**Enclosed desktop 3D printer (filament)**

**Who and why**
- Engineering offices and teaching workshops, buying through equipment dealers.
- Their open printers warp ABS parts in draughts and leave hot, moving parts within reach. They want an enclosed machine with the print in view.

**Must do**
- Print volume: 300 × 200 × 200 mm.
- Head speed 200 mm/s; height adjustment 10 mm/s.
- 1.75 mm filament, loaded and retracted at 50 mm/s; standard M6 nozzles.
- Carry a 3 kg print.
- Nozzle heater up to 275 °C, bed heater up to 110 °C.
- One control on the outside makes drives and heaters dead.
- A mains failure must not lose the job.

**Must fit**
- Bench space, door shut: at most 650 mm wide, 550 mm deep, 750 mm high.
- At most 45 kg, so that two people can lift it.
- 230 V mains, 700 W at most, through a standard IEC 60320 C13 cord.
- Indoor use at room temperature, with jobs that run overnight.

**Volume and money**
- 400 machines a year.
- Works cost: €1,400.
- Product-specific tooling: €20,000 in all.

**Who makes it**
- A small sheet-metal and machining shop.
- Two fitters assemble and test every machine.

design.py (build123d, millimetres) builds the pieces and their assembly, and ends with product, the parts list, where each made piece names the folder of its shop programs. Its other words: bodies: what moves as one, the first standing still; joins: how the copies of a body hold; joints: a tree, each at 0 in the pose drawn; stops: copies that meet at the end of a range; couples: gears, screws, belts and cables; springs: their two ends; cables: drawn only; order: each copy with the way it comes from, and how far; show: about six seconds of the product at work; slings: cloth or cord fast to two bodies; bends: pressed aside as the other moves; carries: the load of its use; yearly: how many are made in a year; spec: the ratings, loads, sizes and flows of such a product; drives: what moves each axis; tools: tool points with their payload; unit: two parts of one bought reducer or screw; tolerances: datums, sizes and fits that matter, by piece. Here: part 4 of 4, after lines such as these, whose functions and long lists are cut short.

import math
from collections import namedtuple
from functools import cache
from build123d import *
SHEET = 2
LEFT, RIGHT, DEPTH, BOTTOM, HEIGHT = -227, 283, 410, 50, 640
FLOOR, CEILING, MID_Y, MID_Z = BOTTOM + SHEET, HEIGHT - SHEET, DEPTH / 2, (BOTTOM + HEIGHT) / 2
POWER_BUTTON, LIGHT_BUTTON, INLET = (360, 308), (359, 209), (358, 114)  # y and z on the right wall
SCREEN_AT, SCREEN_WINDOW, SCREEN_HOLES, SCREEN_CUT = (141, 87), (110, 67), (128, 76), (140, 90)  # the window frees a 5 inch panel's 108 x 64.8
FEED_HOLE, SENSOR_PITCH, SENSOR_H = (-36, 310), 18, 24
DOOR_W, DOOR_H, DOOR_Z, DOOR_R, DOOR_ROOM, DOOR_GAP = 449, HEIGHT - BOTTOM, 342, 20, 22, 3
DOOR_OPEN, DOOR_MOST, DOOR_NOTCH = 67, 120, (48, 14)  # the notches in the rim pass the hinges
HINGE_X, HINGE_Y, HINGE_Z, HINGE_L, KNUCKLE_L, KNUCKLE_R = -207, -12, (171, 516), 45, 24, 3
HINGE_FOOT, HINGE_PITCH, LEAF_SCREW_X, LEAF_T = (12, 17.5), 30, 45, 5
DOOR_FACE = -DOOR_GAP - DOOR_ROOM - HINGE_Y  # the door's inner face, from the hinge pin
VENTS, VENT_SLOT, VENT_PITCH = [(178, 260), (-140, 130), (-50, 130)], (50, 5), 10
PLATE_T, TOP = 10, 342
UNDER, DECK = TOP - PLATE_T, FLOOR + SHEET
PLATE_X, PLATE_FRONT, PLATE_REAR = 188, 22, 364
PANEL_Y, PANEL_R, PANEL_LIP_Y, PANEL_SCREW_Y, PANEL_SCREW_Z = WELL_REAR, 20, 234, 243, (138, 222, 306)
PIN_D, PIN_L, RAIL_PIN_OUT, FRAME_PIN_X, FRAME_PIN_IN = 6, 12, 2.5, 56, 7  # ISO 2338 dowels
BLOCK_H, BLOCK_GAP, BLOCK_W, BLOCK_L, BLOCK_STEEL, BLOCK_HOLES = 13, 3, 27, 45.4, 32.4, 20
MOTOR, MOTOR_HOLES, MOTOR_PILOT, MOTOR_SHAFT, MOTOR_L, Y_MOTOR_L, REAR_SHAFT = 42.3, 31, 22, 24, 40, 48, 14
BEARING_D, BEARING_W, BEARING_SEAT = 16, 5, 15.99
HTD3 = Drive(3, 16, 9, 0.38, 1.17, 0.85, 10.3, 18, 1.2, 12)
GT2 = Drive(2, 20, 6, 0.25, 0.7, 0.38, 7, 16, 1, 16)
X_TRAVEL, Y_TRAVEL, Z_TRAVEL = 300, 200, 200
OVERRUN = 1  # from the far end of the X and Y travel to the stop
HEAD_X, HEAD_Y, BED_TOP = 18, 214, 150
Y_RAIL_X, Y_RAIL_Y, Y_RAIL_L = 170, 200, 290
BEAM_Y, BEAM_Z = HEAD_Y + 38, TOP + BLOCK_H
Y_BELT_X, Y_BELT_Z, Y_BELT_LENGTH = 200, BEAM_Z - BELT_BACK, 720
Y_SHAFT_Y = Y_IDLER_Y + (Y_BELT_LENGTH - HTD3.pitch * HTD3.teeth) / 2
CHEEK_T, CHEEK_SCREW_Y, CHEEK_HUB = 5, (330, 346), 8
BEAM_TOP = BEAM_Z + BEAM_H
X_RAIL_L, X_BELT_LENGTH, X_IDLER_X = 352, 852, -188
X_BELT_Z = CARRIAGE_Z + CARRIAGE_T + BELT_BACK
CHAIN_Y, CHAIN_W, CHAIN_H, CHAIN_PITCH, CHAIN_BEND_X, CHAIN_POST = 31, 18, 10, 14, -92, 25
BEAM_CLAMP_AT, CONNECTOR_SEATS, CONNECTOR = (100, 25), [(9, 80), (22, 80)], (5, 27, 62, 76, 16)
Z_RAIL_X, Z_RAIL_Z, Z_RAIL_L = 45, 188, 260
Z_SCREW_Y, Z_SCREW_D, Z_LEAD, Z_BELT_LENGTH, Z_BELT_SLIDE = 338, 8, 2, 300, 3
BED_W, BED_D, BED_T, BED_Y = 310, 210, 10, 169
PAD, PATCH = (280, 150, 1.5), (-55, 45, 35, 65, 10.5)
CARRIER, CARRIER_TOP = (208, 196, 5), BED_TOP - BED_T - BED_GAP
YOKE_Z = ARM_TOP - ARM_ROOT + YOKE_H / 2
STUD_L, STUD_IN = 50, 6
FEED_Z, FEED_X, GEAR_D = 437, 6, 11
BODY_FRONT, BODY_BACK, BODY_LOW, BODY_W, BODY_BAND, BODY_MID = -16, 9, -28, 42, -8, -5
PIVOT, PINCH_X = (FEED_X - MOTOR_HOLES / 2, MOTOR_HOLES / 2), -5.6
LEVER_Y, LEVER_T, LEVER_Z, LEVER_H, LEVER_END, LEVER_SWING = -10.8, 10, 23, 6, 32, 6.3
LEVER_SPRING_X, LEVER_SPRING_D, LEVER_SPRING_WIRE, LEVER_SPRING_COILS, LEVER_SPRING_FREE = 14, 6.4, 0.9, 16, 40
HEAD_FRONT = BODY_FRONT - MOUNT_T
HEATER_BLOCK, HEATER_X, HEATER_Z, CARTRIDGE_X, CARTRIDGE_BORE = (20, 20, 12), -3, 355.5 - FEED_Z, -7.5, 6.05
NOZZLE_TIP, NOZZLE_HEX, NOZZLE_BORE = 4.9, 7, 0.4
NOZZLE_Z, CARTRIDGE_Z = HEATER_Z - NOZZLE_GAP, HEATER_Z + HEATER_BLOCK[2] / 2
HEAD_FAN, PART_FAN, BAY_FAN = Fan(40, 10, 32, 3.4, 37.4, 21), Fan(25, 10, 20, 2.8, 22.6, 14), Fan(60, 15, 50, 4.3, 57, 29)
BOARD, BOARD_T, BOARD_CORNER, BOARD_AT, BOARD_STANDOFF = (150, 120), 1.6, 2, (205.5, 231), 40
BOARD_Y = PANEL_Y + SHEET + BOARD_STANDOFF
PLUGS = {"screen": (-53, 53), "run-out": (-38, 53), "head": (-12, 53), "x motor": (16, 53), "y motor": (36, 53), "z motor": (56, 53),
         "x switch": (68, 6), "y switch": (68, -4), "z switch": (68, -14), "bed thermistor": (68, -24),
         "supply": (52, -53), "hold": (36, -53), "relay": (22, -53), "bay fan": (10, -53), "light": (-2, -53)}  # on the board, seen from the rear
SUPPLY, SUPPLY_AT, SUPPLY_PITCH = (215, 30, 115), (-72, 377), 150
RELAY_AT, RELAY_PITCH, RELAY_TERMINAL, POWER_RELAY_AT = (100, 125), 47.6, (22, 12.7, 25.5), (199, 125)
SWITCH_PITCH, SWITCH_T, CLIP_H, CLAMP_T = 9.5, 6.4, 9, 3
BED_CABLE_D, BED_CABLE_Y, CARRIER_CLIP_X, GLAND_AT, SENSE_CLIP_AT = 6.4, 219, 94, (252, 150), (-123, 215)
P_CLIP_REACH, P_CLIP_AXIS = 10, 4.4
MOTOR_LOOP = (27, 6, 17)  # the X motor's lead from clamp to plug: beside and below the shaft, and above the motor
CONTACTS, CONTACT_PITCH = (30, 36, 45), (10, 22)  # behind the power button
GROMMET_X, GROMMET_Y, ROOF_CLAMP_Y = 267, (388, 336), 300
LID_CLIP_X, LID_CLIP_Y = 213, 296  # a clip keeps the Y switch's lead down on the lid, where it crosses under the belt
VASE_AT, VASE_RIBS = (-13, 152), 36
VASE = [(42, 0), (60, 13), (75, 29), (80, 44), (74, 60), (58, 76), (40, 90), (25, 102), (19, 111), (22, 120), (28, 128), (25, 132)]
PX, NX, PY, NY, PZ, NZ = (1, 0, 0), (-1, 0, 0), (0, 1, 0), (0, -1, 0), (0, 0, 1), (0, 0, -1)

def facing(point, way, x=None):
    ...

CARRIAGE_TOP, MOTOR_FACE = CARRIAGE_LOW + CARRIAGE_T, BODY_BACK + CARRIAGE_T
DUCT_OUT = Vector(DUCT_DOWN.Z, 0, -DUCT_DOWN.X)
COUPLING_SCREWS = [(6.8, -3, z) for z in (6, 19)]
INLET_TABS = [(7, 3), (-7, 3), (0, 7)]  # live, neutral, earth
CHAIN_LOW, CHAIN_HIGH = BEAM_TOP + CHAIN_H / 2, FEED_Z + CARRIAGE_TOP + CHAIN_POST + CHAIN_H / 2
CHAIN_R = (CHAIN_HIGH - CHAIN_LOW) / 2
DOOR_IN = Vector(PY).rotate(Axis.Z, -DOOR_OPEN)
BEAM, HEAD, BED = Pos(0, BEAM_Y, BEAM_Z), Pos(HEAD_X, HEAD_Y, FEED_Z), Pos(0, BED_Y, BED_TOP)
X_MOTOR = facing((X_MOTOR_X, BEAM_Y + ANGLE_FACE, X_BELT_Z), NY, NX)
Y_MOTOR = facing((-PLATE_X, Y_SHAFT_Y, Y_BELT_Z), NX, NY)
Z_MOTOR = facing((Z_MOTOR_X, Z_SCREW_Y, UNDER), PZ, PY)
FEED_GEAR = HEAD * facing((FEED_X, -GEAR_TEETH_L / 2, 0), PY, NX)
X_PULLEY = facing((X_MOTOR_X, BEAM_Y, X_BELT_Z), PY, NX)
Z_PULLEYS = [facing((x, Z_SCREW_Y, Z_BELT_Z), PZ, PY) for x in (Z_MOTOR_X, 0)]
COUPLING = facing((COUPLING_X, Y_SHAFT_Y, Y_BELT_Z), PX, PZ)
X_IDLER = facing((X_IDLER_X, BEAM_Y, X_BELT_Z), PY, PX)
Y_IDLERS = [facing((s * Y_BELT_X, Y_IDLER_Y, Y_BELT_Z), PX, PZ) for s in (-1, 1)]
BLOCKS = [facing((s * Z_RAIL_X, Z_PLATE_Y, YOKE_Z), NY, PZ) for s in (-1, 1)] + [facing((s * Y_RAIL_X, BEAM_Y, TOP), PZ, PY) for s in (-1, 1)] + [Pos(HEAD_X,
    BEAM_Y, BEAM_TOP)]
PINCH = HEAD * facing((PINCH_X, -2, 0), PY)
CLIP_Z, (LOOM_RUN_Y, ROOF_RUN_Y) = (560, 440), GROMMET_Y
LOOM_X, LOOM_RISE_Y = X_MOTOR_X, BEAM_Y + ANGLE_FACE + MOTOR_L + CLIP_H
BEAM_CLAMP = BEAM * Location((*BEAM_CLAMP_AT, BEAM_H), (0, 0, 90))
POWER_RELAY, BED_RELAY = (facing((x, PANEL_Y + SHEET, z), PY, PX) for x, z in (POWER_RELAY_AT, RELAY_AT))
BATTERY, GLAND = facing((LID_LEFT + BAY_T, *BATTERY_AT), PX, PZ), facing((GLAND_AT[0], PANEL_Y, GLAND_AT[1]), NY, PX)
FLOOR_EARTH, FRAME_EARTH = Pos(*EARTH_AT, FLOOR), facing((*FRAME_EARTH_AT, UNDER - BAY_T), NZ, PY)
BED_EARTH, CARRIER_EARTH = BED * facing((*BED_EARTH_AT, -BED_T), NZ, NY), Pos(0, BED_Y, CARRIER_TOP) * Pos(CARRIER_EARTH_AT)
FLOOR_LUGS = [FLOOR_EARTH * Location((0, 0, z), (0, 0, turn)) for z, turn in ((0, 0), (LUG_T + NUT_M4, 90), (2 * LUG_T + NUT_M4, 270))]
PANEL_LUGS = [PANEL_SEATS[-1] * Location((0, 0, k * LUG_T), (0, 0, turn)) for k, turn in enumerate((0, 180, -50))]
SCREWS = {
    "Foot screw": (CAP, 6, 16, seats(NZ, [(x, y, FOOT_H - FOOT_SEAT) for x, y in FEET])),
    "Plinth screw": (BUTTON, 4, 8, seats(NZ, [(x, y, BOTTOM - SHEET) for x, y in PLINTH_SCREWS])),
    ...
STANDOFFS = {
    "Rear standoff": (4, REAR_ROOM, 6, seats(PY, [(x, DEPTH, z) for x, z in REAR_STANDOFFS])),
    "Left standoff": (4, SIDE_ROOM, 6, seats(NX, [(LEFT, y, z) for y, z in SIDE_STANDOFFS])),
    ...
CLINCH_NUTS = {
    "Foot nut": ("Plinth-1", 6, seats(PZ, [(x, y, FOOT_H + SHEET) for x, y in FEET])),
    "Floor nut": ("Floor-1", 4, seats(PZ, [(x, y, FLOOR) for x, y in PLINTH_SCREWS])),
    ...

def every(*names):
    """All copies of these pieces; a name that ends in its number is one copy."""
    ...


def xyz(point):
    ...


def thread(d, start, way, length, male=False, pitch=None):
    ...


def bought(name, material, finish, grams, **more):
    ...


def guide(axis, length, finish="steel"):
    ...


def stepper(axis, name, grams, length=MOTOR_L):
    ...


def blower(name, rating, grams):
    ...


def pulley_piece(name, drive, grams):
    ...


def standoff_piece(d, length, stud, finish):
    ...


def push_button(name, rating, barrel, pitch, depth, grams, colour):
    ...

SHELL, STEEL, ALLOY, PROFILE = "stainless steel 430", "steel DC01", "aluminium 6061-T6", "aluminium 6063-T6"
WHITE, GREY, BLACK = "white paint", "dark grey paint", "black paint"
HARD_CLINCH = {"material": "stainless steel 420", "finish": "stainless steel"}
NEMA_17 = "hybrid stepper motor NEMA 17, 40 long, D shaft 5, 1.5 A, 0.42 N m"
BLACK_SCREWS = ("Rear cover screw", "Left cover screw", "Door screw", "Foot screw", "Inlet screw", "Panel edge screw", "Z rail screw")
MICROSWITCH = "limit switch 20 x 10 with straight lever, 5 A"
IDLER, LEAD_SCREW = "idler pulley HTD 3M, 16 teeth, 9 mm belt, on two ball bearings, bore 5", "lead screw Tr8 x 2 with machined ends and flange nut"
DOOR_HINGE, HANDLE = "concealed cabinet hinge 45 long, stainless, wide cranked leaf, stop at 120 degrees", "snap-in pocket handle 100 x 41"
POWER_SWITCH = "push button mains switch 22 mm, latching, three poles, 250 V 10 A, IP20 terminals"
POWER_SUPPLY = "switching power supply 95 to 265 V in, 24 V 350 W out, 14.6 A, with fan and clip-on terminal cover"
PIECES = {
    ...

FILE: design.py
    **{name: {"bought": f"{kind} M{d}x{length}", "finish": "blackened steel" if name in BLACK_SCREWS else "stainless steel"}
       for name, (kind, d, length, _) in SCREWS.items()},
    **{name: standoff_piece(*entry[:3], "blackened steel" if entry[0] == 4 else "zinc steel") for name, entry in STANDOFFS.items()},
    **{name: {"bought": f"CLINCH M{d}", **(HARD_CLINCH if name in ("Floor nut", "Rear nut", "Left nut") else {})} for name, (_, d, _) in CLINCH_NUTS.items()},
    **dict.fromkeys(["Screen nut", "Plate nut", "Home lock nut", "Inlet nut", "Roof clamp nut"], {"bought": "ISO4032 M3"}),
    **dict.fromkeys(["Stud lock nut", "Panel nut", "Earth nut", "Battery nut"], {"bought": "ISO4032 M4"}),
    "Dowel": {"bought": f"ISO2338 {PIN_D}x{PIN_L}"}, "Battery stud": {"bought": "STUD M4x10", "finish": BLACK},
    "Bed cable gland": {"bought": "GLAND M12"}, "Gland nut": {"bought": "ISO4035 M12x1.5"},
    **dict.fromkeys(["Bearing outer ring", "Bearing inner ring"], {"bought": "BEARING 625"}),
    **dict.fromkeys(["Pinch roller", "Pinch roller inner ring"], {"bought": "BEARING 623"}),
    "Door washer": {"bought": "DIN137 M4", "finish": "blackened steel"}, "Earth washer": {"bought": "DIN137 M4"},
    "Throat lock nut": {"bought": "ISO4035 M6"}, "Part fan nut": {"bought": "ISO4032 M2.5"},
    "Screen stud": {"bought": "STUD M3x14", "finish": WHITE}, "Plate stud": {"bought": "STUD M3x8", "finish": WHITE},
    "Roof stud": {"bought": "STUD M3x10", **HARD_CLINCH, "finish": WHITE}, "Panel stud": {"bought": "STUD M4x10", "finish": WHITE},
    "Earth stud": {"bought": "STUD M4x12", **HARD_CLINCH}, "Levelling stud": {"bought": f"ROD M4x{STUD_L}"},
    "Foot": bought("rubber foot 38 x 25, screw hole M6, 36 kg", "rubber", "black rubber", 28),
    "Right handle": bought(f"{HANDLE}, for 2 mm sheet", "ABS", "black plastic", 30),
    "Left handle": bought(f"{HANDLE}, for 3.5 mm sheet", "ABS", "black plastic", 30),
    "Hinge": bought(DOOR_HINGE, "stainless steel 304", "stainless steel", 58,
                    threads=[thread(3, (sum(HINGE_FOOT) / 2, -HINGE_Y, s * HINGE_PITCH / 2), NY, 8) for s in (-1, 1)]),
    "Door leaf": bought(DOOR_HINGE, "stainless steel 304", "blackened steel", 98,
                        threads=[thread(4, (LEAF_SCREW_X, DOOR_FACE, s * HINGE_PITCH / 2), PY, LEAF_T) for s in (-1, 1)]),
    "Door magnet": bought("rubber-coated pot magnet 20 x 7 with M4 stud, ferrite, 6 N", "mild steel S235", BLACK, 14, threads=[thread(4, (0, 0, 0), NZ, 6, True)]),
    "Levelling knob": bought("star knob 28, M4 through bush", "PA6", "black plastic", 9, threads=[thread(4, (0, 0, 0), NZ, 19)]),
    **guide("X", X_RAIL_L), **guide("Y", Y_RAIL_L), **guide("Z", Z_RAIL_L, "blackened steel"),
    **stepper("X", NEMA_17, 280), **stepper("Z", NEMA_17, 280), **stepper("Feed", NEMA_17, 280),
    **stepper("Y", "hybrid stepper motor NEMA 17, 48 long, double D shaft 5, 1.5 A, 0.55 N m", 360, Y_MOTOR_L),
    **dict.fromkeys(["X pulley", "Y pulley"], pulley_piece("flanged toothed pulley HTD 3M, 16 teeth, for 9 mm belt, bore 5, two set screws", HTD3, 7)),
    "Z pulley": pulley_piece("flanged toothed pulley GT2, 20 teeth, for 6 mm belt, bore 5, two set screws", GT2, 6),
    **dict.fromkeys(["X idler", "Y idler"], bought(IDLER, ALLOY, "aluminium", 4)),
    **dict.fromkeys(["X idler hub", "Y idler hub"], bought(IDLER, "bearing steel 100Cr6", "steel", 4)),
    "X belt": bought(f"timing belt HTD 3M 3 mm pitch, 9 wide, {X_BELT_LENGTH}", "rubber CR", "black rubber", 19, flexible=True),
    "Y belt": bought(f"timing belt HTD 3M 3 mm pitch, 9 wide, {Y_BELT_LENGTH}", "rubber CR", "black rubber", 16, flexible=True),
    "Z belt": bought(f"timing belt GT2 2 mm pitch, 6 wide, {Z_BELT_LENGTH}", "rubber CR", "black rubber", 3, flexible=True),
    "Coupling": bought("rigid clamp shaft coupling 20 x 25, bores 5 and 8", ALLOY, "aluminium", 17,
                       threads=[thread(3, (x, 0.5, z), PY, 6) for x, _, z in COUPLING_SCREWS]),
    "Lead screw": bought(LEAD_SCREW, "stainless steel 304", "stainless steel", 92),
    "Lead nut": bought(LEAD_SCREW, "brass C360", "brass", 13),
    "Drag chain": bought("cable drag chain 7 x 14, bend radius 18, with end brackets", "PA6", "black plastic", 35, flexible=True),
    **dict.fromkeys(["X home switch", "Y home switch", "Z home switch"], bought(MICROSWITCH, "PBT-GF30", "black plastic", 2)),
    **dict.fromkeys(["X switch lever", "Y switch lever", "Z switch lever"],
                    bought(MICROSWITCH, "stainless spring steel 301", "stainless steel", 0.2, flexible=True)),
    **blower("Head fan", "axial fan 40 x 40 x 10, 24 V, 11 m3/h", 17), **blower("Part fan", "axial fan 25 x 25 x 10, 24 V, 4 m3/h", 8),
    **blower("Bay fan", "axial fan 60 x 60 x 15, 24 V, 28 m3/h", 41),
    **push_button("Power button", POWER_SWITCH, 22, 1, 22, 30, "#12a083 plastic"),
    "Power button contacts": bought(POWER_SWITCH, "PA6 V0", "black plastic", 35),
    **push_button("Light switch", "metal push button switch 12 mm, latching, 36 V 2 A", 12, 0.75, 18, 8, "stainless steel"),
    "Mains inlet": bought("IEC appliance inlet C14, 10 A, with fuse T5A, screwed, 6.3 mm tabs", "PA6 V0", "black plastic", 18),
    "Inlet boot": bought("insulating boot for a fused C14 inlet", "silicone", "black rubber", 6),
    "Power supply": bought(POWER_SUPPLY, "aluminium 5052-H32", "aluminium", 760,
                           threads=[thread(4, (s * SUPPLY_PITCH / 2, 0, 0), PZ, 5) for s in (-1, 1)]),
    "Terminal cover": bought(POWER_SUPPLY, "PC V0", "clear", 4),
    "Bed relay": bought("zero-crossing solid state relay 250 V 25 A, input 3 to 32 V, IP20", "PBT-GF30 V0", "black plastic", 90),
    "Power relay": bought("automatic power-off relay module 250 V 16 A, closes at switch-on, 24 V hold input, IP20", "PBT-GF30 V0", "black plastic", 70),
    "Backup battery": bought("backup battery module 24 V 0.8 Ah NiMH with charger, fuse, thermistor and 20 s cut-off", "ABS V0", "blue plastic", 280),
    "Earth lug": bought("ring terminal M4, 1.5 mm2", "copper", "tin", 1),
    "Heating pad": bought("silicone heating pad 230 V 350 W with thermistor, thermostat, thermal fuse and sheathed cable", "silicone", "#b5402a rubber", 130),
    "Heater cartridge": bought("cartridge heater 6 x 20, 24 V 40 W", "stainless steel 304", "stainless steel", 4),
    "Nozzle thermistor": bought("thermistor NTC 100k in an M3 stud", "brass C360", "brass", 0.6, threads=[thread(3, (0, 0, 0), NZ, 4, True)]),
    **dict.fromkeys(["Tube fitting", "Sensor fitting"],
                    bought("push-in pneumatic fitting M5, 4 mm tube", "brass C360", "nickel", 4, threads=[thread(5, (0, 0, 0), NZ, 4, True)])),
    "Sink liner": bought("PTFE tube 4 x 2, cut to length", "PTFE", "white plastic", 0.9),
    "Feed eyelet": bought("ceramic wire guide eyelet 5.4 x 2.5, flanged", "ceramic", "white plastic", 0.3),
    "Head connector": bought("keyed 12-way connector, 3 mm pitch, 5 A, latched, with cable clamp and screw foot", "PA6 V0", "black plastic", 6),
    "Touch screen": bought("5 inch resistive touch screen module, serial, 5 V 2 W", "glass", "#14161c plastic", 130),
    "Run-out sensor": bought("filament run-out sensor for 1.75 mm, 5 V", "ABS", "black plastic", 12,
                             threads=[thread(3, (0, s * SENSOR_PITCH / 2, 0), NZ, 8) for s in (-1, 1)] + [thread(5, (0, 0, -SENSOR_H), PZ, 5.5)]),
    "Light strip": bought("LED light bar 220 long, 24 V 3 W, self-adhesive", ALLOY, "white plastic", 20),
    **dict.fromkeys(["Roof clip", "Wall clip"], bought("self-adhesive cable holder, bore 12", "PA6", "black plastic", 2)),
    **dict.fromkeys(["Roof clamp", "Motor clip"], bought("cushioned cable clamp 8 mm, for two M3 screws", "PA6", "black plastic", 2)),
    "Grommet": bought("rubber grommet for a 16 mm hole, 16 x 12, 1.5 mm panel", "rubber", "black rubber", 1.38, flexible=True),
    **dict.fromkeys(["Plate clip", "Lid clip", "Beam clip", "Thermistor clip"], bought("self-adhesive wire clip, bore 3", "PA6", "black plastic", 0.3)),
    **dict.fromkeys(["Bed cable clip", "Beam clamp"], bought("nylon P-clip 6 mm, 10 wide, M3, black", "PA6", "black plastic", 0.6)),
}


def motor(axis):
    return f"{axis} motor", f"{axis} motor stator", f"{axis} motor shaft"


def slider_of(axis, k=0):
    return [f"{axis} {part}" + (f"-{k}" if k else "") for part in ("block", "block caps", "block seals")]


BODIES = {
    "frame": every("Floor"),
    "door": every("Door", "Window", "Door leaf", "Magnet standoff", "Door magnet", "Door washer", "Door screw"),
    "bed": every(*slider_of("Z"), "Z carriage", "Z block screw", "Nut bracket", "Nut bracket screw", "Home screw", "Home lock nut", "Lead nut",
                 "Lead nut screw", "Yoke", "Yoke screw", "Bed arm", "Arm screw", "Carrier", "Carrier screw", "Bed", "Heating pad", "Levelling stud",
                 "Stud lock nut", "Bed spring", "Levelling knob", "Vase", "Earth lug-8", "Earth washer-4", "Earth lug-9", "Earth washer-5", "Bed earth screw",
                 "Bed cable clip", "Carrier clip screw", "Thermistor clip-2"),
    "z screw": every("Lead screw", "Z pulley-2", "Z pulley set screw", "Bearing inner ring-1", "Bearing inner ring-2"),
    "z rotor": every("Z motor shaft", "Z pulley-1", "Z motor set screw"),
    "y rotor": every("Y motor shaft", "Coupling", "Coupling screw", "Cross shaft", "Y pulley", "Y pulley set screw", "Bearing inner ring-3"),
    "left idler": every("Y idler-1"),
    "right idler": every("Y idler-2"),
    "beam": every("Beam", *slider_of("Y"), "Y block screw", "Y belt clamp", "Y clamp screw", "Y flag", "X rail", "X rail screw", "Idler post", "Motor angle",
                  "Beam end screw", "X idler hub", "X idler screw", "X motor", "X motor stator", "X motor screw", "X belt", "X home switch", "X switch lever",
                  "X switch screw", "Drag chain", "Chain foot screw", "Beam clip", "Motor clip", "Motor clip screw", "Beam clamp", "Beam clamp screw",
                  "Dowel-7", "Dowel-8"),
    "x rotor": every("X motor shaft", "X pulley", "X pulley set screw"),
    "x idler": every("X idler"),
    "head": every("Head carriage", *slider_of("X"), "X belt clamp", "X block screw", "Chain post", "Chain head screw", "Feed motor", "Feed motor stator",
                  "Head connector", "Extruder body", "Extruder screw", "Lever bush", "Pivot screw", "Lever spring", "Spring screw", "Tube fitting", "Heat sink",
                  "Throat", "Throat lock nut", "Heater block", "Nozzle", "Heater cartridge", "Heater set screw", "Nozzle thermistor", "Vent cover",
                  "Vent cover screw", "Head fan", "Head fan rotor", "Head fan screw", "Fan bracket", "Fan bracket screw", "Part fan", "Part fan rotor",
                  "Part fan screw", "Part fan nut", "Vent nut", "Fan mount", "Fan mount screw", "Sink liner", "X stop", "Connector post", "Connector screw"),
    "feed rotor": every("Feed motor shaft", "Feed gear", "Gear set screw"),
    "lever": every("Feed lever", "Pinch roller inner ring", "Pinch screw"),
    "pinch roller": every("Pinch roller"),
}


def joins(kind, first, *others):
    return [[first, other, kind] for other in every(*others)]


def hinge(name, on, moves, place, **more):
    return {"name": name, "type": "hinge", "on": on, "moves": moves, "at": xyz(place.position), "axis": xyz(place.z_axis.direction), **more}


def slide(name, on, moves, place, way, low, travel, **more):
    return {"name": name, "type": "slide", "on": on, "moves": moves, "at": xyz(place.position), "axis": list(way), "range": [low, low + travel], **more}


X_LOW, Y_LOW, Z_LOW = -X_TRAVEL / 2 - HEAD_X, BED_Y - Y_TRAVEL / 2 - HEAD_Y, 0
BELT_RATIO, SCREW_RATIO = HTD3.pitch * HTD3.teeth / 360, Z_LEAD / 360  # mm a degree


def put(way, travel, *names, **more):
    return {"put": every(*names), "from": xyz(way), "travel": travel, **more}


def moved(path, *names):
    return {"put": every(*names), "path": path}


def wound(*names):
    return {"put": every(*names), "in_place": "wound"}


def group(name, first, *steps):
    return {"group": name, "steps": [{"put": every(*first)}, *steps]}


def fasten(*names):
    """One step for each kind of screw or standoff and each way that it points."""
    steps = {}
    for name in names:
        _, _, length, places = (SCREWS | STANDOFFS)[name]
        for copy, place in zip(every(name), places):
            way = place.z_axis.direction
            steps.setdefault((name, *xyz(way)), put(way, length + 4))["put"].append(copy)
    return list(steps.values())


def rail_screws(axis, way, block_at, shift):
    """The screws that a block covers go in last, with the block pushed along."""
    name, blocks = f"{axis} rail screw", every(*slider_of(axis))
    along = Vector(shift).normalized()
    covered = [copy for copy, place in zip(every(name), SCREWS[name][3]) if abs((place.position - block_at.position).dot(along)) < BLOCK_L / 2 + 3]
    return [put(way, 20, *[copy for copy in every(name) if copy not in covered]), put(way, 20, *covered, aside=dict.fromkeys(blocks, list(shift)))]


def bearing(k):
    return f"Bearing outer ring-{k}", f"Bearing inner ring-{k}"

def loop(name, belt, *wheels):
    """An endless belt is laid round its two wheels while they are loose, and goes on with them."""
    return group(name, wheels, wound(belt))


# Clinch nuts and studs are pressed, and the shell is welded, before the coat; the leads go in with their units, before the covers
ORDER = [
    {"put": ["Floor-1"]}, put(PZ, 10, "Floor nut"), put(NZ, 20, "Earth stud"),
    group("rear", ["Rear panel"], put(NY, 10, "Rear nut")), group("left", ["Left wall"], put(PX, 10, "Left nut")),
    put(NY, 40, "Front panel"), put(PY, 40, "@rear"), put(NX, 40, "@left"), put(PY, 40, "Hinge bar"), put(PX, 40, "Right wall"),
    group("roof", ["Roof"], put(PZ, 15, "Roof stud")), put(PZ, 80, "@roof"),
    put(NY, 20, "Hinge", "Door leaf"), *fasten("Hinge screw"),
    *[put(PZ, 15, copy) for copy in ("Earth lug-1", "Earth nut-1", "Earth lug-2", "Earth lug-3", "Earth washer-1", "Earth nut-2")],
    group("screen", ["Screen plate"], put(PZ, 20, "Screen stud", "Plate stud"), put(NZ, 30, "Touch screen"), put(NZ, 15, "Screen nut")),
    put(PZ, 40, "@screen"), put(NZ, 20, "Plate nut"), put(NZ, 30, "Run-out sensor", "Light strip", "Roof clip", "Roof clamp"), *fasten("Sensor screw"),
    put(NZ, 15, "Sensor fitting"), put(NZ, 15, "Roof clamp nut"), put(PZ, 10, "Feed eyelet"),
    put(NX, 30, "Wall clip"), put(PX, 50, "Right handle", "Mains inlet"), *fasten("Inlet screw"), put(NX, 10, "Inlet nut"), put(NX, 30, "Inlet boot"),
    put(PX, 50, "Power button", "Power button cap"), put(NX, 40, "Power button nut"), put(NX, 25, "Power button contacts"),
    put(PX, 40, "Light switch", "Light switch cap"), put(NX, 30, "Light switch nut"),
    group("nut", ["Nut bracket"], put(NZ, 20, "Lead nut"), *fasten("Lead nut screw"), put(PZ, 10, "Home lock nut"), *fasten("Home screw")),
    group("column", ["Z plate"], put(NY, 15, "Dowel-3", "Dowel-4"), put(NZ, 15, "Dowel-5", "Dowel-6"),
          put(NY, 30, "Z rail", *slider_of("Z")), *rail_screws("Z", NY, BLOCKS[0], (0, 0, 100)), put(NY, 30, "Z carriage"), *fasten("Z block screw"),
          put(PY, 50, "@nut"), *fasten("Nut bracket screw", "Panel standoff"), put(PY, 20, "Z home switch", "Z switch lever"), *fasten("Z switch screw")),
    group("foot", ["Screw foot"], put(PZ, 15, *bearing(2))),
    group("y motor", ["Motor cheek"], put(PX, 40, *motor("Y")), *fasten("Y motor screw")),
    group("y bearing", ["Bearing cheek"], put(NX, 15, *bearing(3))),
    group("x motor", ["Motor angle"], put(PY, 40, *motor("X")), *fasten("X motor screw"), put(NY, 40, "X pulley"), *fasten("X pulley set screw"),
          put(PY, 20, "Motor clip"), *fasten("Motor clip screw")),
    group("x idler", ["Idler post"], put(PY, 20, "X idler", "X idler hub"), *fasten("X idler screw"), put(NY, 20, "X home switch", "X switch lever"),
          *fasten("X switch screw")),
    loop("x loop", "X belt", "@x motor", "@x idler"), loop("z loop", "Z belt", "Z pulley"),
    loop("left loop", "Y belt-1", "Y pulley-1", "Y idler-1", "Y idler hub-1"), loop("right loop", "Y belt-2", "Y pulley-2", "Y idler-2", "Y idler hub-2"),
    group("lever", ["Feed lever"], put(PY, 15, "Pinch roller", "Pinch roller inner ring"), *fasten("Pinch screw"), put(PY, 20, "Lever bush")),
    group("sink", ["Heat sink"], put(NZ, 55, "Sink liner")),
    group("hot end", ["Heater block"], put(PZ, 15, "Throat"), put(NZ, 15, "Nozzle"), put(PZ, 20, "Throat lock nut"), put(PZ, 25, "@sink"),
          put(NY, 30, "Heater cartridge"), *fasten("Heater set screw"), put(PX, 15, "Nozzle thermistor")),
    group("vent", ["Vent cover"], put(PX, 10, "Vent nut"), put(NX, 30, "Fan bracket"), *fasten("Fan bracket screw"),
          put(DUCT_OUT, 20, "Part fan", "Part fan rotor"), *fasten("Part fan screw"), put(-DUCT_OUT, 6, "Part fan nut")),
    group("head", ["Head carriage"], *fasten("Chain post", "Connector post", "X stop")),
    group("lid", ["Bay lid"], put(NX, 15, "Battery stud"), put(PZ, 10, "Grommet", "Lid clip"), put(PX, 20, "Backup battery"), put(PX, 10, "Battery nut")),
    group("panel", ["Inner panel"], put(NX, 10, "Flange nut"), put(NY, 20, "Panel stud", "Bed cable gland"), put(PY, 15, "Gland nut"),
          put(PY, 20, "Board standoff", "Power relay", "Bed relay"), put(PY, 10, "Thermistor clip-1"), put(PY, 35, "Panel nut"),
          put(NX, 20, "Edge standoff"), *fasten("Panel edge screw", "Board post screw"), put(PY, 20, "Main board"), *fasten("Board screw")),
    group("fork", ["Yoke"], put(NY, 20, "Bed arm"), *fasten("Arm screw")),
    group("plate", ["Bed"], put(NZ, 20, "Heating pad"), put(NZ, 20, "Levelling stud"), put(NZ, 50, "Stud lock nut"),
          put(NZ, 10, "Earth lug-8"), put(NZ, 10, "Earth washer-4"), put(NZ, 10, "Bed earth screw-1")),
    group("frame", ["Top plate"], put(NZ, 15, *bearing(1)), put(PZ, 15, "Dowel-1", "Dowel-2"), put(NZ, 20, "Post", "@column"), *fasten("Top plate screw"),
          put(PX, 10, "Plate clip"), put(NZ, 320, "Lead screw"),  # it is screwed up through its nut
          put(NZ, 25, "@foot"), *fasten("Screw foot screw"),
          put(NZ, 40, *motor("Z")), *fasten("Z motor screw"), put(PZ, 30, "@z loop"), *fasten("Z motor set screw", "Z pulley set screw", "Y stop"),
          put(PZ, 30, "Y rail", *slider_of("Y")), *rail_screws("Y", PZ, BLOCKS[2], (0, -100, 0)), put(PZ, 30, "Idler block"), *fasten("Idler block screw"),
          put(PZ, 20, "Y home switch", "Y switch lever"), *fasten("Y switch screw"),
          put(NX, 80, "@y motor"), *fasten("Motor cheek screw"), put(PX, 20, "Coupling"), put(PX, 20, "Cross shaft"), put(PX, 40, "@y bearing"),
          *fasten("Bearing cheek screw"), put(NX, 30, "@left loop"), put(PX, 30, "@right loop"), *fasten("Y idler screw", "Y pulley set screw"),
          put(PZ, 40, "Beam"), put(PZ, 15, "Dowel-7", "Dowel-8"), *fasten("Y block screw"),
          moved([[0, 0, -3], [-30, 0, 0]], "Y belt clamp-1"), moved([[0, 0, -3], [30, 0, 0]], "Y belt clamp-2"), *fasten("Y clamp screw", "Y flag"),
          *fasten("Coupling screw"),  # with the beam pushed square against its two stops
          put(PZ, 30, "X rail", *slider_of("X")), *rail_screws("X", PZ, BLOCKS[4], (-100, 0, 0)),
          put(PZ, 10, "Beam clip", "Beam clamp"), *fasten("Beam clamp screw"), put(PZ, 60, "@head"), put(PZ, 90, "@x loop"), *fasten("Beam end screw"),
          moved([[0, 0, 3], [60, 0, 0]], "X belt clamp"), *fasten("X block screw"),
          put(PY, 30, *motor("Feed")), wound("Drag chain"), *fasten("Chain foot screw", "Chain head screw"),
          put(PZ, 15, "Head connector"), *fasten("Connector screw"), put(NY, 30, "Feed gear"), *fasten("Gear set screw"),
          put(NY, 40, "Extruder body"), *fasten("Extruder screw"), put(NY, 30, "@lever"), put(NY, 20, "Lever spring"),
          put(NY, 20, "Fan mount"), *fasten("Pivot screw", "Fan mount screw", "Spring screw"),
          put(PZ, 15, "Tube fitting"), put(NZ, 30, "@hot end"), put(NY, 50, "@vent"), *fasten("Vent cover screw"), put(NY, 20, "Head fan", "Head fan rotor"),
          *fasten("Head fan screw"),
          moved([[0, 0, -12], [0, 160, 0]], "@lid"), *fasten("Bay lid screw"), put(NZ, 10, "Earth lug-7"), put(NZ, 10, "Earth washer-3"), *fasten("Frame earth screw"),
          put(NZ, 300, "@panel"), *fasten("Panel screw"), put(NY, 30, "@fork"), *fasten("Yoke screw"), put(PZ, 20, "Carrier"), *fasten("Carrier screw"),
          put(PZ, 20, "Bed cable clip", "Thermistor clip-2", "Earth lug-9"), put(PZ, 10, "Earth washer-5"), put(PZ, 10, "Bed earth screw-2"),
          *fasten("Carrier clip screw"), put(PZ, 20, "Bed spring"), moved([[0, 0, 75], [480, 0, 0]], "@plate"), put(NZ, 30, "Levelling knob")),
    moved([[0, 0, 22], [-460, 0, 0]], "Base plate"),
    moved([[0, 0, 6], [-1, -9, 0], [0, 0, 18], [-600, 0, 0]], "@frame"), *fasten("Floor screw", "Flange screw"),  # two dowels find the floor's holes
    *[put(PY, 15, copy) for copy in ("Earth lug-4", "Earth lug-5", "Earth lug-6", "Earth washer-2", "Earth nut-3")],
    moved([[0, 0, 15], [0, 110, 0]], "Power supply"), *fasten("Supply screw"), moved([[0, 12, 0], [0, 0, 15], [0, 60, 0]], "Terminal cover"),
    group("back", ["Bay back"], put(PY, 10, "Bay fan nut"), put(NY, 40, "Bay fan", "Bay fan rotor"), *fasten("Bay fan screw"), put(PY, 20, "Air duct")),
    put(PY, 50, "@back"), *fasten("Bay back screw"),
    group("plinth", ["Plinth"], put(PZ, 10, "Foot nut"), put(NZ, 20, "Foot"), *fasten("Foot screw")), put(NZ, 40, "@plinth"), put(NZ, 40, "Plinth screw"),
    *fasten("Rear standoff", "Left standoff"),
    put(PY, 50, "Rear cover"), *fasten("Rear cover screw"), put(NX, 50, "Left cover"), *fasten("Left cover screw"), put(NX, 40, "Left handle"),
    group("door", ["Door"], put(DOOR_IN, 30, "Window")), put(-DOOR_IN, 40, "@door"),
    put(DOOR_IN, 20, "Magnet standoff"), put(-DOOR_IN, 10, "Door washer"), *fasten("Door screw"), put(DOOR_IN, 20, "Door magnet"),
    moved([[0, 0, 5], [0, -300, 0]], "Vase"),
]


def on(body, *corners):
    return [(body, Vector(corner)) for corner in corners]


def run(d, corners):
    """Stations of a lead that goes straight from corner to corner and bends at four diameters."""
    points = [point for _, point in corners]
    ways = [(b - a).normalized() for a, b in zip(points, points[1:])]
    stations = [[corners[0][0], xyz(points[0]), xyz(ways[0])]]
    for (body, point), before, after in zip(corners[1:], ways, ways[1:]):
        ease = 4 * d * math.tan(math.radians(before.get_angle(after)) / 2)
        stations += [[body, xyz(point - before * ease), xyz(before)], [body, xyz(point + after * ease), xyz(after)]]
    return stations + [[corners[-1][0], xyz(points[-1]), xyz(ways[-1])]]


def lead(d, colour, *runs):
    """Between two runs the lead hangs free."""
    return {"d": d, "finish": f"{colour} rubber", "through": [station for corners in runs for station in run(d, corners)]}


def fixed(d, colour, *corners):
    return lead(d, colour, on("frame", *corners))


def twin(cable):
    """A red and a black core side by side."""
    aside = Vector(1, 1, 1) * 0.38 * cable["d"]
    return [cable | {"finish": f"{colour} rubber", "through": [[body, xyz(Vector(point) + aside * s), way] for body, point, way in cable["through"]]}
            for colour, s in (("red", 1), ("black", -1))]


def plug(name, y, pin=0):
    """A plug on the board, and the corner at which its lead turns."""
    x, z = BOARD_AT[0] - PLUGS[name][0] + pin, BOARD_AT[1] + PLUGS[name][1]
    return (x, BOARD_Y + BOARD_T, z), (x, y, z)


def supply_lead(colour, k, pin):
    """From the supply, and from below into the board's screw terminal."""
    x, y, z = BOARD_AT[0] - PLUGS["supply"][0] + pin, BOARD_Y + BOARD_T + 4, BOARD_AT[1] + PLUGS["supply"][1] - 4.5
    return fixed(2.8, colour, *terminal(k, x), (x, y, z - 24), (x, y, z))


def terminal(k, x):
    """The supply's terminals from below: L, N, earth, three minus, three plus."""
    y, z = SUPPLY_AT[1] + 4, FLOOR + 19.4 + 9.5 * k
    return (SUPPLY_AT[0] + SUPPLY[0] / 2 - 8, y, z), (x, y, z)


def relay_screw(relay, i, j, out, beside=0):
    """A relay's terminal, and the corner above it: mains at i = 1, the input at i = -1."""
    x, y, z = RELAY_TERMINAL
    return [(relay * Pos(i * x + beside, j * y, z + up)).position for up in (0, out)]


def lug(place, out):
    return [(place * Pos(15 + reach, 0, 2)).position for reach in (0, out)]


def socket(place, length, out):
    return [(place * Pos(0, -MOTOR / 2 + depth, 5.5 - length)).position for depth in (5, -out)]


def inlet_tab(k, x):
    y, z = INLET[0] + INLET_TABS[k][0], INLET[1] + INLET_TABS[k][1]
    return (RIGHT - 31, y, z), (x, y, z)


def button_tab(at, y, depth, x):
    return (RIGHT - depth - 4, at[0] + y, at[1]), (x, at[0] + y, at[1])


def contact(pole, j, x):
    """A terminal of the power button: neutral, live and battery at pole -1, 0 and 1; in at j = -1, out at j = 1."""
    y, z = POWER_BUTTON[0] + pole * CONTACT_PITCH[0], POWER_BUTTON[1] + j * CONTACT_PITCH[1] / 2
    return (RIGHT - CONTACTS[2] + 4, y, z), (x, y, z)


def battery_lead(z):
    return [(BATTERY * Pos(z, -7, 34 + out)).position for out in (0, 18)]


def up_to_beam(name, across, deep, pin=0):
    """From the board through the lid and up the right wall to the clamp under the roof; across and deep are its place in the bundle."""
    wall, roof, y = RIGHT - SHEET - CLIP_H, CEILING - CLIP_H, LOOM_RUN_Y + deep
    start = plug(name, y, pin)
    return on("frame", *start, (GROMMET_X + across, y, start[0][2]), (GROMMET_X + across, y, 350), (wall + across, y, 410), (wall + across, y, 585),
              *[(LOOM_X + across, y, roof + deep - dip) for y, dip in ((352, 17), (314, 0), (292, 0))])


def slack(across, deep):
    """The bundle's belly between the roof and the clamp on the X motor: the slack for the beam's travel."""
    return (LOOM_X + 25 + across, 245 - deep, 560), (LOOM_X + 25 + across, 245 - deep, 520), (LOOM_X + across, LOOM_RISE_Y - deep, 450)


def round_x_motor(across, deep):
    """Down through the clamp on the X motor, and round the motor's side into its plug, where the lead lies still."""
    x, y, side, low = LOOM_X + across, LOOM_RISE_Y - deep, LOOM_X + MOTOR_LOOP[0], X_BELT_Z - MOTOR_LOOP[1]
    end, above = socket(X_MOTOR, MOTOR_L, MOTOR_LOOP[2])
    return (x, y, low), (side, y + CLIP_H, low), (side, y + CLIP_H, above.Z), above, end


def along_roof(across, deep):
    """Under the roof, down the right wall and through the lid."""
    roof, wall, y = CEILING - CLIP_H + across, RIGHT - SHEET - CLIP_H + across, ROOF_RUN_Y + deep
    return (240, y, roof), (wall, y, 597), (wall, y, 400), (GROMMET_X + across, y, 350), (GROMMET_X + across, y, 322)


def bed_core(colour, x, z, out, *way):
    """A core of the bed's cable, from where the sheath ends behind the gland."""
    return fixed(1.9, colour, *[(GLAND_AT[0] + x, PANEL_Y + y, GLAND_AT[1] + z) for y in (14, out)], *way)


def head_lead(d, colour, *corners):
    return lead(d, colour, on("head", *[HEAD.position + corner for corner in corners]))


def into_connector(x, y, z):
    return (x, y, z), (x, y, CARRIAGE_TOP + CHAIN_POST + CONNECTOR[4] - 1)


def head_cable(k, across, deep):
    """One of the head's three cables: bundled in the clamps, side by side in the chain."""
    _, y, z = (BEAM_CLAMP * Pos(P_CLIP_REACH, 0, P_CLIP_AXIS) * Rot(0, 120 * k, 0) * Pos(0, 0, 1.7)).position
    rise, lane = LOOM_RISE_Y - deep, BEAM_Y + CHAIN_Y + 4 * k
    bend = [Vector(CHAIN_BEND_X, lane, CHAIN_LOW + CHAIN_R) + Vector(0, 0, -CHAIN_R / math.cos(math.radians(15))).rotate(Axis.Y, turn) for turn in range(15, 180, 30)]
    return lead(2.9, "black", up_to_beam("head", across, deep, 7 * k),
                on("beam", *slack(across, deep), (LOOM_X + across, rise, z + 2), (170, rise, z + 2), (135, y, z + 1), (112, y, z), (88, y, z),
                   (68, lane, CHAIN_LOW), *bend, (CHAIN_BEND_X, lane, CHAIN_HIGH)),  # it rolls with the chain
                on("head", (HEAD_X - 40, lane, CHAIN_HIGH), (HEAD_X + CONNECTOR[0] + 1, lane, CHAIN_HIGH)))


PATCH_END, PATCH_Z, CARRIER_RUN_Z = PATCH[1] - 1, BED_TOP - BED_T - 6, CARRIER_TOP + P_CLIP_AXIS
BED_CABLE = lead(BED_CABLE_D, "black",  # its loop hangs free between the frame and the right wall
                 on("bed", *[(x, BED_CABLE_Y, z) for x, z in ((PATCH_END, PATCH_Z), (56, PATCH_Z), (79, CARRIER_RUN_Z), (110, CARRIER_RUN_Z))]),
                 on("bed", (185, 160, 88), (192, 130, 82)), on("frame", (GLAND_AT[0], 140, GLAND_AT[1]), (GLAND_AT[0], PANEL_Y + 14, GLAND_AT[1])))
SENSE_X, SENSE_Z, SENSE_Y = -Z_RAIL_X - 1, YOKE_Z + 24, PANEL_Y + 10
BED_SENSE = lead(1.9, "white",  # through the left slot, and in a loop to its clip on the inner panel
                 on("bed", *[(SENSE_X, y, z) for y, z in ((233, PATCH_Z), (238.5, PATCH_Z), (249.5, CARRIER_TOP + 2.4), (269, CARRIER_TOP + 2.4),
                                                          (PANEL_Y, SENSE_Z), (SENSE_Y, SENSE_Z))], (-77, SENSE_Y, SENSE_Z), (-77, SENSE_Y, 100)),
                 on("frame", *[(SENSE_CLIP_AT[0], y, SENSE_CLIP_AT[1] + z) for y, z in ((PANEL_Y + 4.4, -8), (PANEL_Y + 4.4, 24), (378, 24))],
                    *plug("bed thermistor", 378)[::-1]))
FEED_TUBE = {"d": 4, "finish": "white plastic",  # its loop under the roof lets the head reach the far corner
             "through": [*[["frame", [*FEED_HOLE, CEILING - SENSOR_H - z], list(NZ)] for z in (2, 14)], ["frame", [-75, FEED_HOLE[1], 570], list(NX)],
                         ["frame", [-120, 262, 580], list(NY)], ["frame", [-65, HEAD_Y, 585], list(PX)],
                         *[["head", xyz(HEAD.position + (0, 0, z)), list(NZ)] for z in (75, 26)]]}

# Electrics
#   Mains, 230 V (the supply takes 95 to 265 V; a 115 V machine has another pad and fuse), 700 W at most: inlet with a T5A fuse > power button >
#     power relay > supply, and > bed relay > bed pad (350 W, with its own thermostat and thermal fuse).
#     The power button latches, and is the stop button: it breaks live, neutral and the battery's lead, so that drives and heaters are dead at once.
#     The power relay closes at switch-on; the board then holds it (Q4), and drops it after the job, from the screen, on a heater fault,
#     or when the controller's watchdog resets it.
#     Bed: one sheathed silicone cable 3 x 0.75 mm2, gripped by a clip on the carrier and a gland in the inner panel.
#     Earth: inlet > stud in the floor > supply, and > stud in the inner panel > bay lid and top plate, and > bed > carrier.
#   24 V, 14.6 A from the supply: to the board through a 7.5 A fuse. 5 V, 1 A and 3.3 V, 0.3 A are made on the board.
#     If the mains fails with the button on, the battery module holds the rail at 22 V for 20 s: the board sees the drop, saves the job and homes the head.
#   X, Y, Z and feed motor, 1.5 A a phase: one A4988 module each (2 A with its heat sink, in the bay fan's stream), four cores each.
#   Head, three chain cables 4 x 0.25 mm2 that bend at 7.6 diameters: feed motor; cartridge (24 V, 1.7 A, switched by Q1) and head fan (24 V);
#     nozzle thermistor (analogue input) and part fan (24 V, Q2).
#   Bed: relay input (24 V, Q3), thermistor (analogue input, its twin lead apart from the mains). Three home switches and the run-out sensor (5 V): digital inputs.
#   Bay fan: 24 V. Light: 24 V through the light switch. Screen: 5 V and a serial pair.
#   Plugs on the board: JST XH for the motors (4 ways), the head (12), the bed relay (3), bay fan and light (2); VH for the power relay;
#     PH for the screen (4), the run-out sensor (3), home switches and bed thermistor (2). Plugs that are alike have the same pin-out.
#   The machine has no brakes or encoders.
CABLES = [
    fixed(2.4, "brown", *inlet_tab(0, 230), *contact(0, -1, 230)[::-1]),
    fixed(2.4, "blue", *inlet_tab(1, 230), *contact(-1, -1, 230)[::-1]),
    fixed(2.4, "brown", *contact(0, 1, 201), (201, 360, 160), *relay_screw(POWER_RELAY, 1, 1, 40)[::-1]),
    fixed(2.4, "blue", *contact(-1, 1, 201), *relay_screw(POWER_RELAY, 0, 1, 44.5, 1.3)[::-1]),
    fixed(2.4, "blue", *relay_screw(POWER_RELAY, 0, 1, 25, -1.3), (150, 365, 95), (68, 395, 104), *terminal(1, 68)[::-1]),
    fixed(2.4, "brown", *relay_screw(POWER_RELAY, 1, -1, 20), (177, 326, 126), *relay_screw(BED_RELAY, 1, -1, 20, 1.3)[::-1]),
    fixed(2.4, "brown", *relay_screw(BED_RELAY, 1, -1, 50, -1.3), (62, 366, 97), *terminal(0, 62)[::-1]),
    fixed(2.4, "green", *inlet_tab(2, 237), (230, 385, 110), *lug(FLOOR_LUGS[0], 25)[::-1]),
    fixed(2.4, "green", *terminal(2, 50), (50, 402, 66), *lug(FLOOR_LUGS[1], 12)[::-1]),
    fixed(2.4, "green", *lug(FLOOR_LUGS[2], 18), (129, 325, 75), *lug(PANEL_LUGS[0], 14)[::-1]),
    fixed(2.4, "green", *lug(FRAME_EARTH, 14), (75, 380, 260), (71, 365, 180), (71, 330, 75), *lug(PANEL_LUGS[1], 14)[::-1]),
    BED_CABLE,
    bed_core("brown", -1, 1, 39, (140, 317, 158), (128, 340, 145), *relay_screw(BED_RELAY, 1, 1, 35)[::-1]),
    bed_core("blue", 1, 1, 43, (140, 322, 163), (100, 362, 150), (56, 378, 112), *terminal(1, 56)[::-1]),
    bed_core("green", 0, -1.3, 47, (240, 325, 97), (118.6, 325, 97), *lug(PANEL_LUGS[2], 14)[::-1]),
    lead(1.9, "green", on("bed", (PATCH_END, 208, PATCH_Z), (65, 208, PATCH_Z), (120, 198, PATCH_Z), *lug(BED_EARTH, 14)[::-1])),
    lead(1.9, "green", on("bed", *lug(CARRIER_EARTH, 20), *lug(BED_EARTH, 24)[::-1])),
    BED_SENSE,
    supply_lead("red", 6, 2.5), supply_lead("black", 5, -2.5),
    fixed(1.9, "red", *battery_lead(40), (-120, 384, 303), (200, 384, 303), *contact(1, -1, 222)[::-1]),
    fixed(1.9, "red", *contact(1, 1, 215), (195, 380, 310), (100, 384, 260), (44, 384, 190), *terminal(7, 44)[::-1]),
    fixed(1.9, "black", *battery_lead(-40), (-120, 372, 185), (47, 372, 185), *terminal(4, 47)[::-1]),
    *[fixed(1.4, colour, *plug("relay", 354 + j, 2.5 * j), (100, 354 + j, 170), *relay_screw(BED_RELAY, -1, j, 36 + 6 * j)[::-1]) for colour, j in (("red", 1), ("black", -1))],
    *[fixed(1.4, colour, *plug("hold", 336 + j, 2 * j), *relay_screw(POWER_RELAY, -1, j, 30 + j)[::-1]) for colour, j in (("red", 1), ("black", -1))],
    *twin(fixed(1.2, "black", *plug("bay fan", 402), (195.5, 402, VENTS[0][1] - BAY_FAN.side / 2))),
    fixed(1.4, "red", *plug("light", 344, 1), (244, 344, 178), *button_tab(LIGHT_BUTTON, -2.4, 18, 244)[::-1]),
    fixed(1.4, "red", (1, 250, 635), (1, ROOF_RUN_Y + 3, 630), *along_roof(1, 3), (268, 341, 250), (238, 345, 235), *button_tab(LIGHT_BUTTON, 2.4, 18, 238)[::-1]),
    fixed(1.4, "black", (-1, 250, 635), (-1, ROOF_RUN_Y + 2, 631.8), *along_roof(2.8, 2), (270, 341, 240), *plug("light", 341, -1)[::-1]),
    fixed(2.5, "black", (FEED_HOLE[0] + 9, FEED_HOLE[1] + 10, 626), (20, 320, 626), (50, ROOF_RUN_Y + 2, 626), *along_roof(-3, 2), *plug("run-out", 338)[::-1]),
    fixed(4, "grey", (SCREEN_AT[0], SCREEN_AT[1] + 38, 630), (SCREEN_AT[0], ROOF_RUN_Y - 2, 629), *along_roof(0, -2), *plug("screen", 341.5)[::-1]),
    fixed(3, "black", *socket(Y_MOTOR, Y_MOTOR_L, 41.4), *plug("y motor", Y_SHAFT_Y)[::-1]),
    fixed(3, "black", *socket(Z_MOTOR, MOTOR_L, 26), (177, 368, 292), *plug("z motor", 368)[::-1]),
    *twin(fixed(1.2, "black", (8, 318.2, 323), (60, 322, 323), (95, 345, 270), (110, 345, 217), *plug("z switch", 345)[::-1])),
    *twin(fixed(1.2, "red", (170, 34, 358.2), (170, 14, 358.2), (PLATE_X + 2.2, 14, UNDER + 3.5), (PLATE_X + 2.2, LID_CLIP_Y - 18, UNDER + 3.5),
                *[(x, LID_CLIP_Y, UNDER + 2.2) for x in (PLATE_X + 2.2, LID_CLIP_X + 12)],
                *[(GROMMET_X - 2.5, ROOF_RUN_Y - 3, z) for z in (UNDER + 9, 305)], (191, 345, 300), (150, 352, 250), *plug("y switch", 352)[::-1])),
    lead(3, "black", up_to_beam("x motor", 1.5, -1.5), on("beam", *slack(1.5, -1.5), *round_x_motor(1.5, -1.5))),
    *twin(lead(1.2, "black", up_to_beam("x switch", 3.2, 0),
               on("beam", *slack(3.2, 0), (LOOM_X + 3.2, LOOM_RISE_Y, BEAM_TOP + 1), (LOOM_X - 20, LOOM_RISE_Y - 5.5, BEAM_TOP + 5),
                  (180, LOOM_RISE_Y - 7, BEAM_TOP + 5), (160, BEAM_Y + 17.7, BEAM_TOP + 4), (148, BEAM_Y + 17.7, BEAM_TOP + 2.2),
                  (-217, BEAM_Y + 17.7, BEAM_TOP + 2.2), (-217, BEAM_Y - 17.2, BEAM_TOP + 12), (-188, BEAM_Y - 17.2, BEAM_TOP + 12)))),
    head_cable(-1, -1.5, 1.5), head_cable(0, 1.5, 1.5), head_cable(1, -1.5, -1.5),
    head_lead(3, "black", (FEED_X, 49.5, 17), (FEED_X, 49.5, 34), *into_connector(FEED_X + 10, 73, 34)),  # four cores
    *[head_lead(1.3, "red", (CARTRIDGE_X + s, 9, CARTRIDGE_Z), (CARTRIDGE_X + s, 15.5, CARTRIDGE_Z), (CARTRIDGE_X + s, 15.5, -59 - s), (31 + s, 15.5, -59 - s),
                (31 + s, 15.5, 2), (31 + s, 58, 2), *into_connector(23 + s, 66, 2)) | {"finish": "red glass fibre braid"} for s in (-0.7, 0.7)],
    head_lead(1.2, "white", (9, -6.5, CARTRIDGE_Z), (14, -6.5, CARTRIDGE_Z), (14, -6.5, -64), (33.5, -6.5, -64), (33.5, -6.5, -25), (33.5, 60, 5),
              *into_connector(24, 70, 5)) | {"finish": "white glass fibre braid"},
    *twin(head_lead(1, "black", (26, HEAD_FRONT - 5, 9), (35, HEAD_FRONT - 5, 9), (35, 62, 9), *into_connector(24, 74, 9))),
    *twin(head_lead(1, "black", (-30, 8, -55), (-30, 12.5, -50), (-27, 12.5, 4), (-27, 66, 4), *into_connector(8, 66, 4))),
    FEED_TUBE,
]

LIP_R, LIP_RISE = VASE[-1][0], FEED_Z + NOZZLE_Z - NOZZLE_TIP - 0.3 - BED_TOP - VASE[-1][1]


def on_lip(turn):
    at = Vector(VASE_AT) + Vector(LIP_R, 0).rotate(Axis.Z, turn)
    return {"x": round(at.X - HEAD_X, 1), "y": round(at.Y - HEAD_Y, 1), "z": round(LIP_RISE, 1), "feed": turn}


product = {
    "name": "Enclosed desktop 3D printer, 300 x 200 x 200",
    "yearly": 400,
    "pieces": PIECES,
    "bodies": BODIES,
    "joins": [
        *joins("weld", "Front panel-1", "Floor", "Roof", "Left wall", "Right wall"), *joins("weld", "Rear panel-1", "Floor", "Roof", "Left wall", "Right wall"),
        *joins("weld", "Left wall-1", "Floor", "Roof"), *[join for name, (sheet, _, _) in CLINCH_NUTS.items() for join in joins("press", sheet, name)],
        *joins("press", "Screen plate-1", "Screen stud", "Plate stud"), *joins("press", "Inner panel-1", "Panel stud"), *joins("press", "Floor-1", "Earth stud"),
        *[join for sheet in every("Front panel", "Floor", "Roof") for join in joins("weld", sheet, "Hinge bar")], *joins("press", "Roof-1", "Roof stud"),
        *joins("press", "Bay lid-1", "Battery stud"), *joins("press", "Top plate-1", "Dowel-1", "Dowel-2"),
        *joins("press", "Z plate-1", "Dowel-3", "Dowel-4", "Dowel-5", "Dowel-6"), *joins("press", "Beam-1", "Dowel-7", "Dowel-8"),
        *joins("clamp", "Coupling-1", "Y motor shaft", "Cross shaft"), *joins("glue", "Roof-1", "Feed eyelet"), *joins("glue", "Bay back-1", "Air duct"),
        *joins("press", "Mains inlet-1", "Inlet boot"),  # the boot is stretched on
        *joins("snap", "Right wall-1", "Right handle"), *joins("snap", "Left cover-1", "Left handle"), *joins("glue", "Door-1", "Window"),
        # Light strip, pad and the clips of leads that lie still stick by their own adhesive backs
        *joins("glue", "Roof-1", "Light strip", "Roof clip"), *joins("glue", "Right wall-1", "Wall clip"), *joins("glue", "Top plate-1", "Plate clip"),
        *joins("glue", "Beam-1", "Beam clip"), *joins("glue", "Bay lid-1", "Lid clip"),
        *joins("glue", "Inner panel-1", "Thermistor clip-1"), *joins("glue", "Carrier-1", "Thermistor clip-2"),
        *joins("glue", "Bed-1", "Heating pad"), *joins("rests", "Bed-1", "Vase"),
        *joins("press", "Top plate-1", "Bearing outer ring-1"), *joins("press", "Screw foot-1", "Bearing outer ring-2"),
        *joins("press", "Bearing cheek-1", "Bearing outer ring-3"),
        # The inner rings are a push fit on their journals, against a shoulder
        *joins("press", "Lead screw-1", "Bearing inner ring-1", "Bearing inner ring-2"), *joins("press", "Cross shaft-1", "Bearing inner ring-3"),
    ],
    "joints": [
        slide("y", "frame", "beam", BEAM, PY, Y_LOW, Y_TRAVEL + OVERRUN), slide("x", "beam", "head", BLOCKS[4], PX, X_LOW, X_TRAVEL + OVERRUN),
        slide("z", "frame", "bed", BLOCKS[0], PZ, Z_LOW, Z_TRAVEL, after={"y": Y_LOW + Y_TRAVEL}),
        hinge("feed", "head", "feed rotor", FEED_GEAR),
        hinge("x motor", "beam", "x rotor", X_PULLEY), hinge("x idler", "beam", "x idler", X_IDLER),
        hinge("y motor", "frame", "y rotor", COUPLING), hinge("left idler", "frame", "left idler", Y_IDLERS[0]),
        hinge("right idler", "frame", "right idler", Y_IDLERS[1]),
        hinge("z screw", "frame", "z screw", Z_PULLEYS[1]), hinge("z motor", "frame", "z rotor", Z_PULLEYS[0]),
        hinge("lever", "head", "lever", HEAD * facing((PIVOT[0], LEVER_Y, PIVOT[1]), PY), range=[0, LEVER_SWING]),
        hinge("pinch roller", "lever", "pinch roller", PINCH),
        # Open, the door swings free; shut, its two magnets hold it
        hinge("door", "frame", "door", facing((HINGE_X, HINGE_Y, DOOR_Z), NZ), range=[-DOOR_OPEN, DOOR_MOST - DOOR_OPEN], holds_by="hand"),
    ],
    "stops": [
        {"joint": "door", "at": -DOOR_OPEN, "between": ["Door magnet-1", "Front panel-1"]},
        # 100 N at the door's edge twist the hinge bar by 90 MPa
        {"joint": "door", "at": DOOR_MOST - DOOR_OPEN, "between": ["Door leaf-1", "Hinge-1"]},
        {"joint": "lever", "at": 0, "between": ["Feed lever-1", "Spring screw-1"]},
        {"joint": "lever", "at": LEVER_SWING, "between": ["Feed lever-1", "Extruder body-1"]},
        {"joint": "x", "at": X_LOW + X_TRAVEL + OVERRUN, "between": ["X stop-1", "Motor angle-1"]},
        {"joint": "y", "at": Y_LOW + Y_TRAVEL + OVERRUN, "between": ["Beam-1", "Y stop-1"]},
    ],
    "couples": [
        {"follows": "x motor", "drive": "x", "ratio": -1 / BELT_RATIO, "between": ["X pulley-1", "X belt clamp-1"], "belt": "X belt-1"},
        {"follows": "x idler", "drive": "x motor", "between": ["X idler-1", "X pulley-1"], "belt": "X belt-1"},
        {"follows": "y motor", "drive": "y", "ratio": -1 / BELT_RATIO, "between": ["Y pulley-1", "Y belt clamp-1"], "belt": "Y belt-1"},
        {"follows": "left idler", "drive": "y motor", "between": ["Y idler-1", "Y pulley-1"], "belt": "Y belt-1"},
        {"follows": "right idler", "drive": "y motor", "between": ["Y idler-2", "Y pulley-2"], "belt": "Y belt-2"},
        {"follows": "z screw", "drive": "z", "ratio": -1 / SCREW_RATIO, "between": ["Lead screw-1", "Lead nut-1"], "unit": True},
        {"follows": "z motor", "drive": "z screw", "between": ["Z pulley-1", "Z pulley-2"], "belt": "Z belt-1"},
    ],
    "springs": [{"copy": "Lever spring-1", "from": ["head", xyz(HEAD.position + (LEVER_SPRING_X, LEVER_Y, BODY_BAND))],
                 "to": ["lever", xyz(HEAD.position + (LEVER_SPRING_X, LEVER_Y, LEVER_Z))]}],
    "bends": [["X switch lever-1", "Head carriage-1"], ["Y switch lever-1", "Y flag-1"], ["Z switch lever-1", "Home screw-1"]],
    "slings": [["Drag chain-1", "beam", "head"]],
    "drives": [
        {"joint": "x", "by": ["X motor-1", "X motor shaft-1"], "rated": 27, "peak": 55, "speed": 200},
        {"joint": "y", "by": ["Y motor-1", "Y motor shaft-1"], "rated": 36, "peak": 72, "speed": 200},
        {"joint": "z", "by": ["Z motor-1", "Z motor shaft-1"], "rated": 190, "peak": 390, "speed": 10},
        {"joint": "feed", "by": ["Feed motor-1", "Feed motor shaft-1"], "rated": 0.21, "peak": 0.42, "speed": 520},
    ],
    "tools": [{"on": "Nozzle-1", "at": xyz(HEAD.position + (0, 0, NOZZLE_Z - NOZZLE_TIP)), "payload_kg": 0},
              {"on": "Bed-1", "at": xyz(BED.position), "payload_kg": 3}],
    "tolerances": {piece: {"features": [{"at": list(at), "d": BEARING_SEAT, "size": [-0.013, 0.005]}]}  # N7 on 16
                   for piece, at in (("Top plate", (0, Z_SCREW_Y, 2.5 - PLATE_T)), ("Screw foot", (0, 0, -2.5)), ("Bearing cheek", (CHEEK_T - CHEEK_HUB + 2.5, 0, 0)))}
                  | {"Bed": {"features": [{"at": [0, 0, 0], "place": 0.05}]}},  # the printing face, against a first layer of 0.2
    "cables": CABLES,
    "order": ORDER,
    "show": [
        {"move": on_lip(0), "seconds": 1.3},
        *[{"move": on_lip(turn), "seconds": 0.2, "steady": True} for turn in range(45, 361, 45)],
        {"move": {"z": 0, "x": X_LOW + 10, "y": Y_LOW + Y_TRAVEL - 5}, "seconds": 1.3},
        {"move": {"x": X_LOW + X_TRAVEL - 5, "y": Y_LOW + 10}, "seconds": 1.4},
        {"move": {"x": 0, "y": 0}, "seconds": 0.9},
    ],
    "carries": [{"on": ["Bed-1"], "newtons": 30}],
    "spec": {"grams": 38000, "volts": 230, "watts": 700, "hot": {"Heater cartridge-1": 275, "Heating pad-1": 110},
             "mates": [["Motor cheek-1", "NEMA 17"], ["Motor angle-1", "NEMA 17"]]},
}
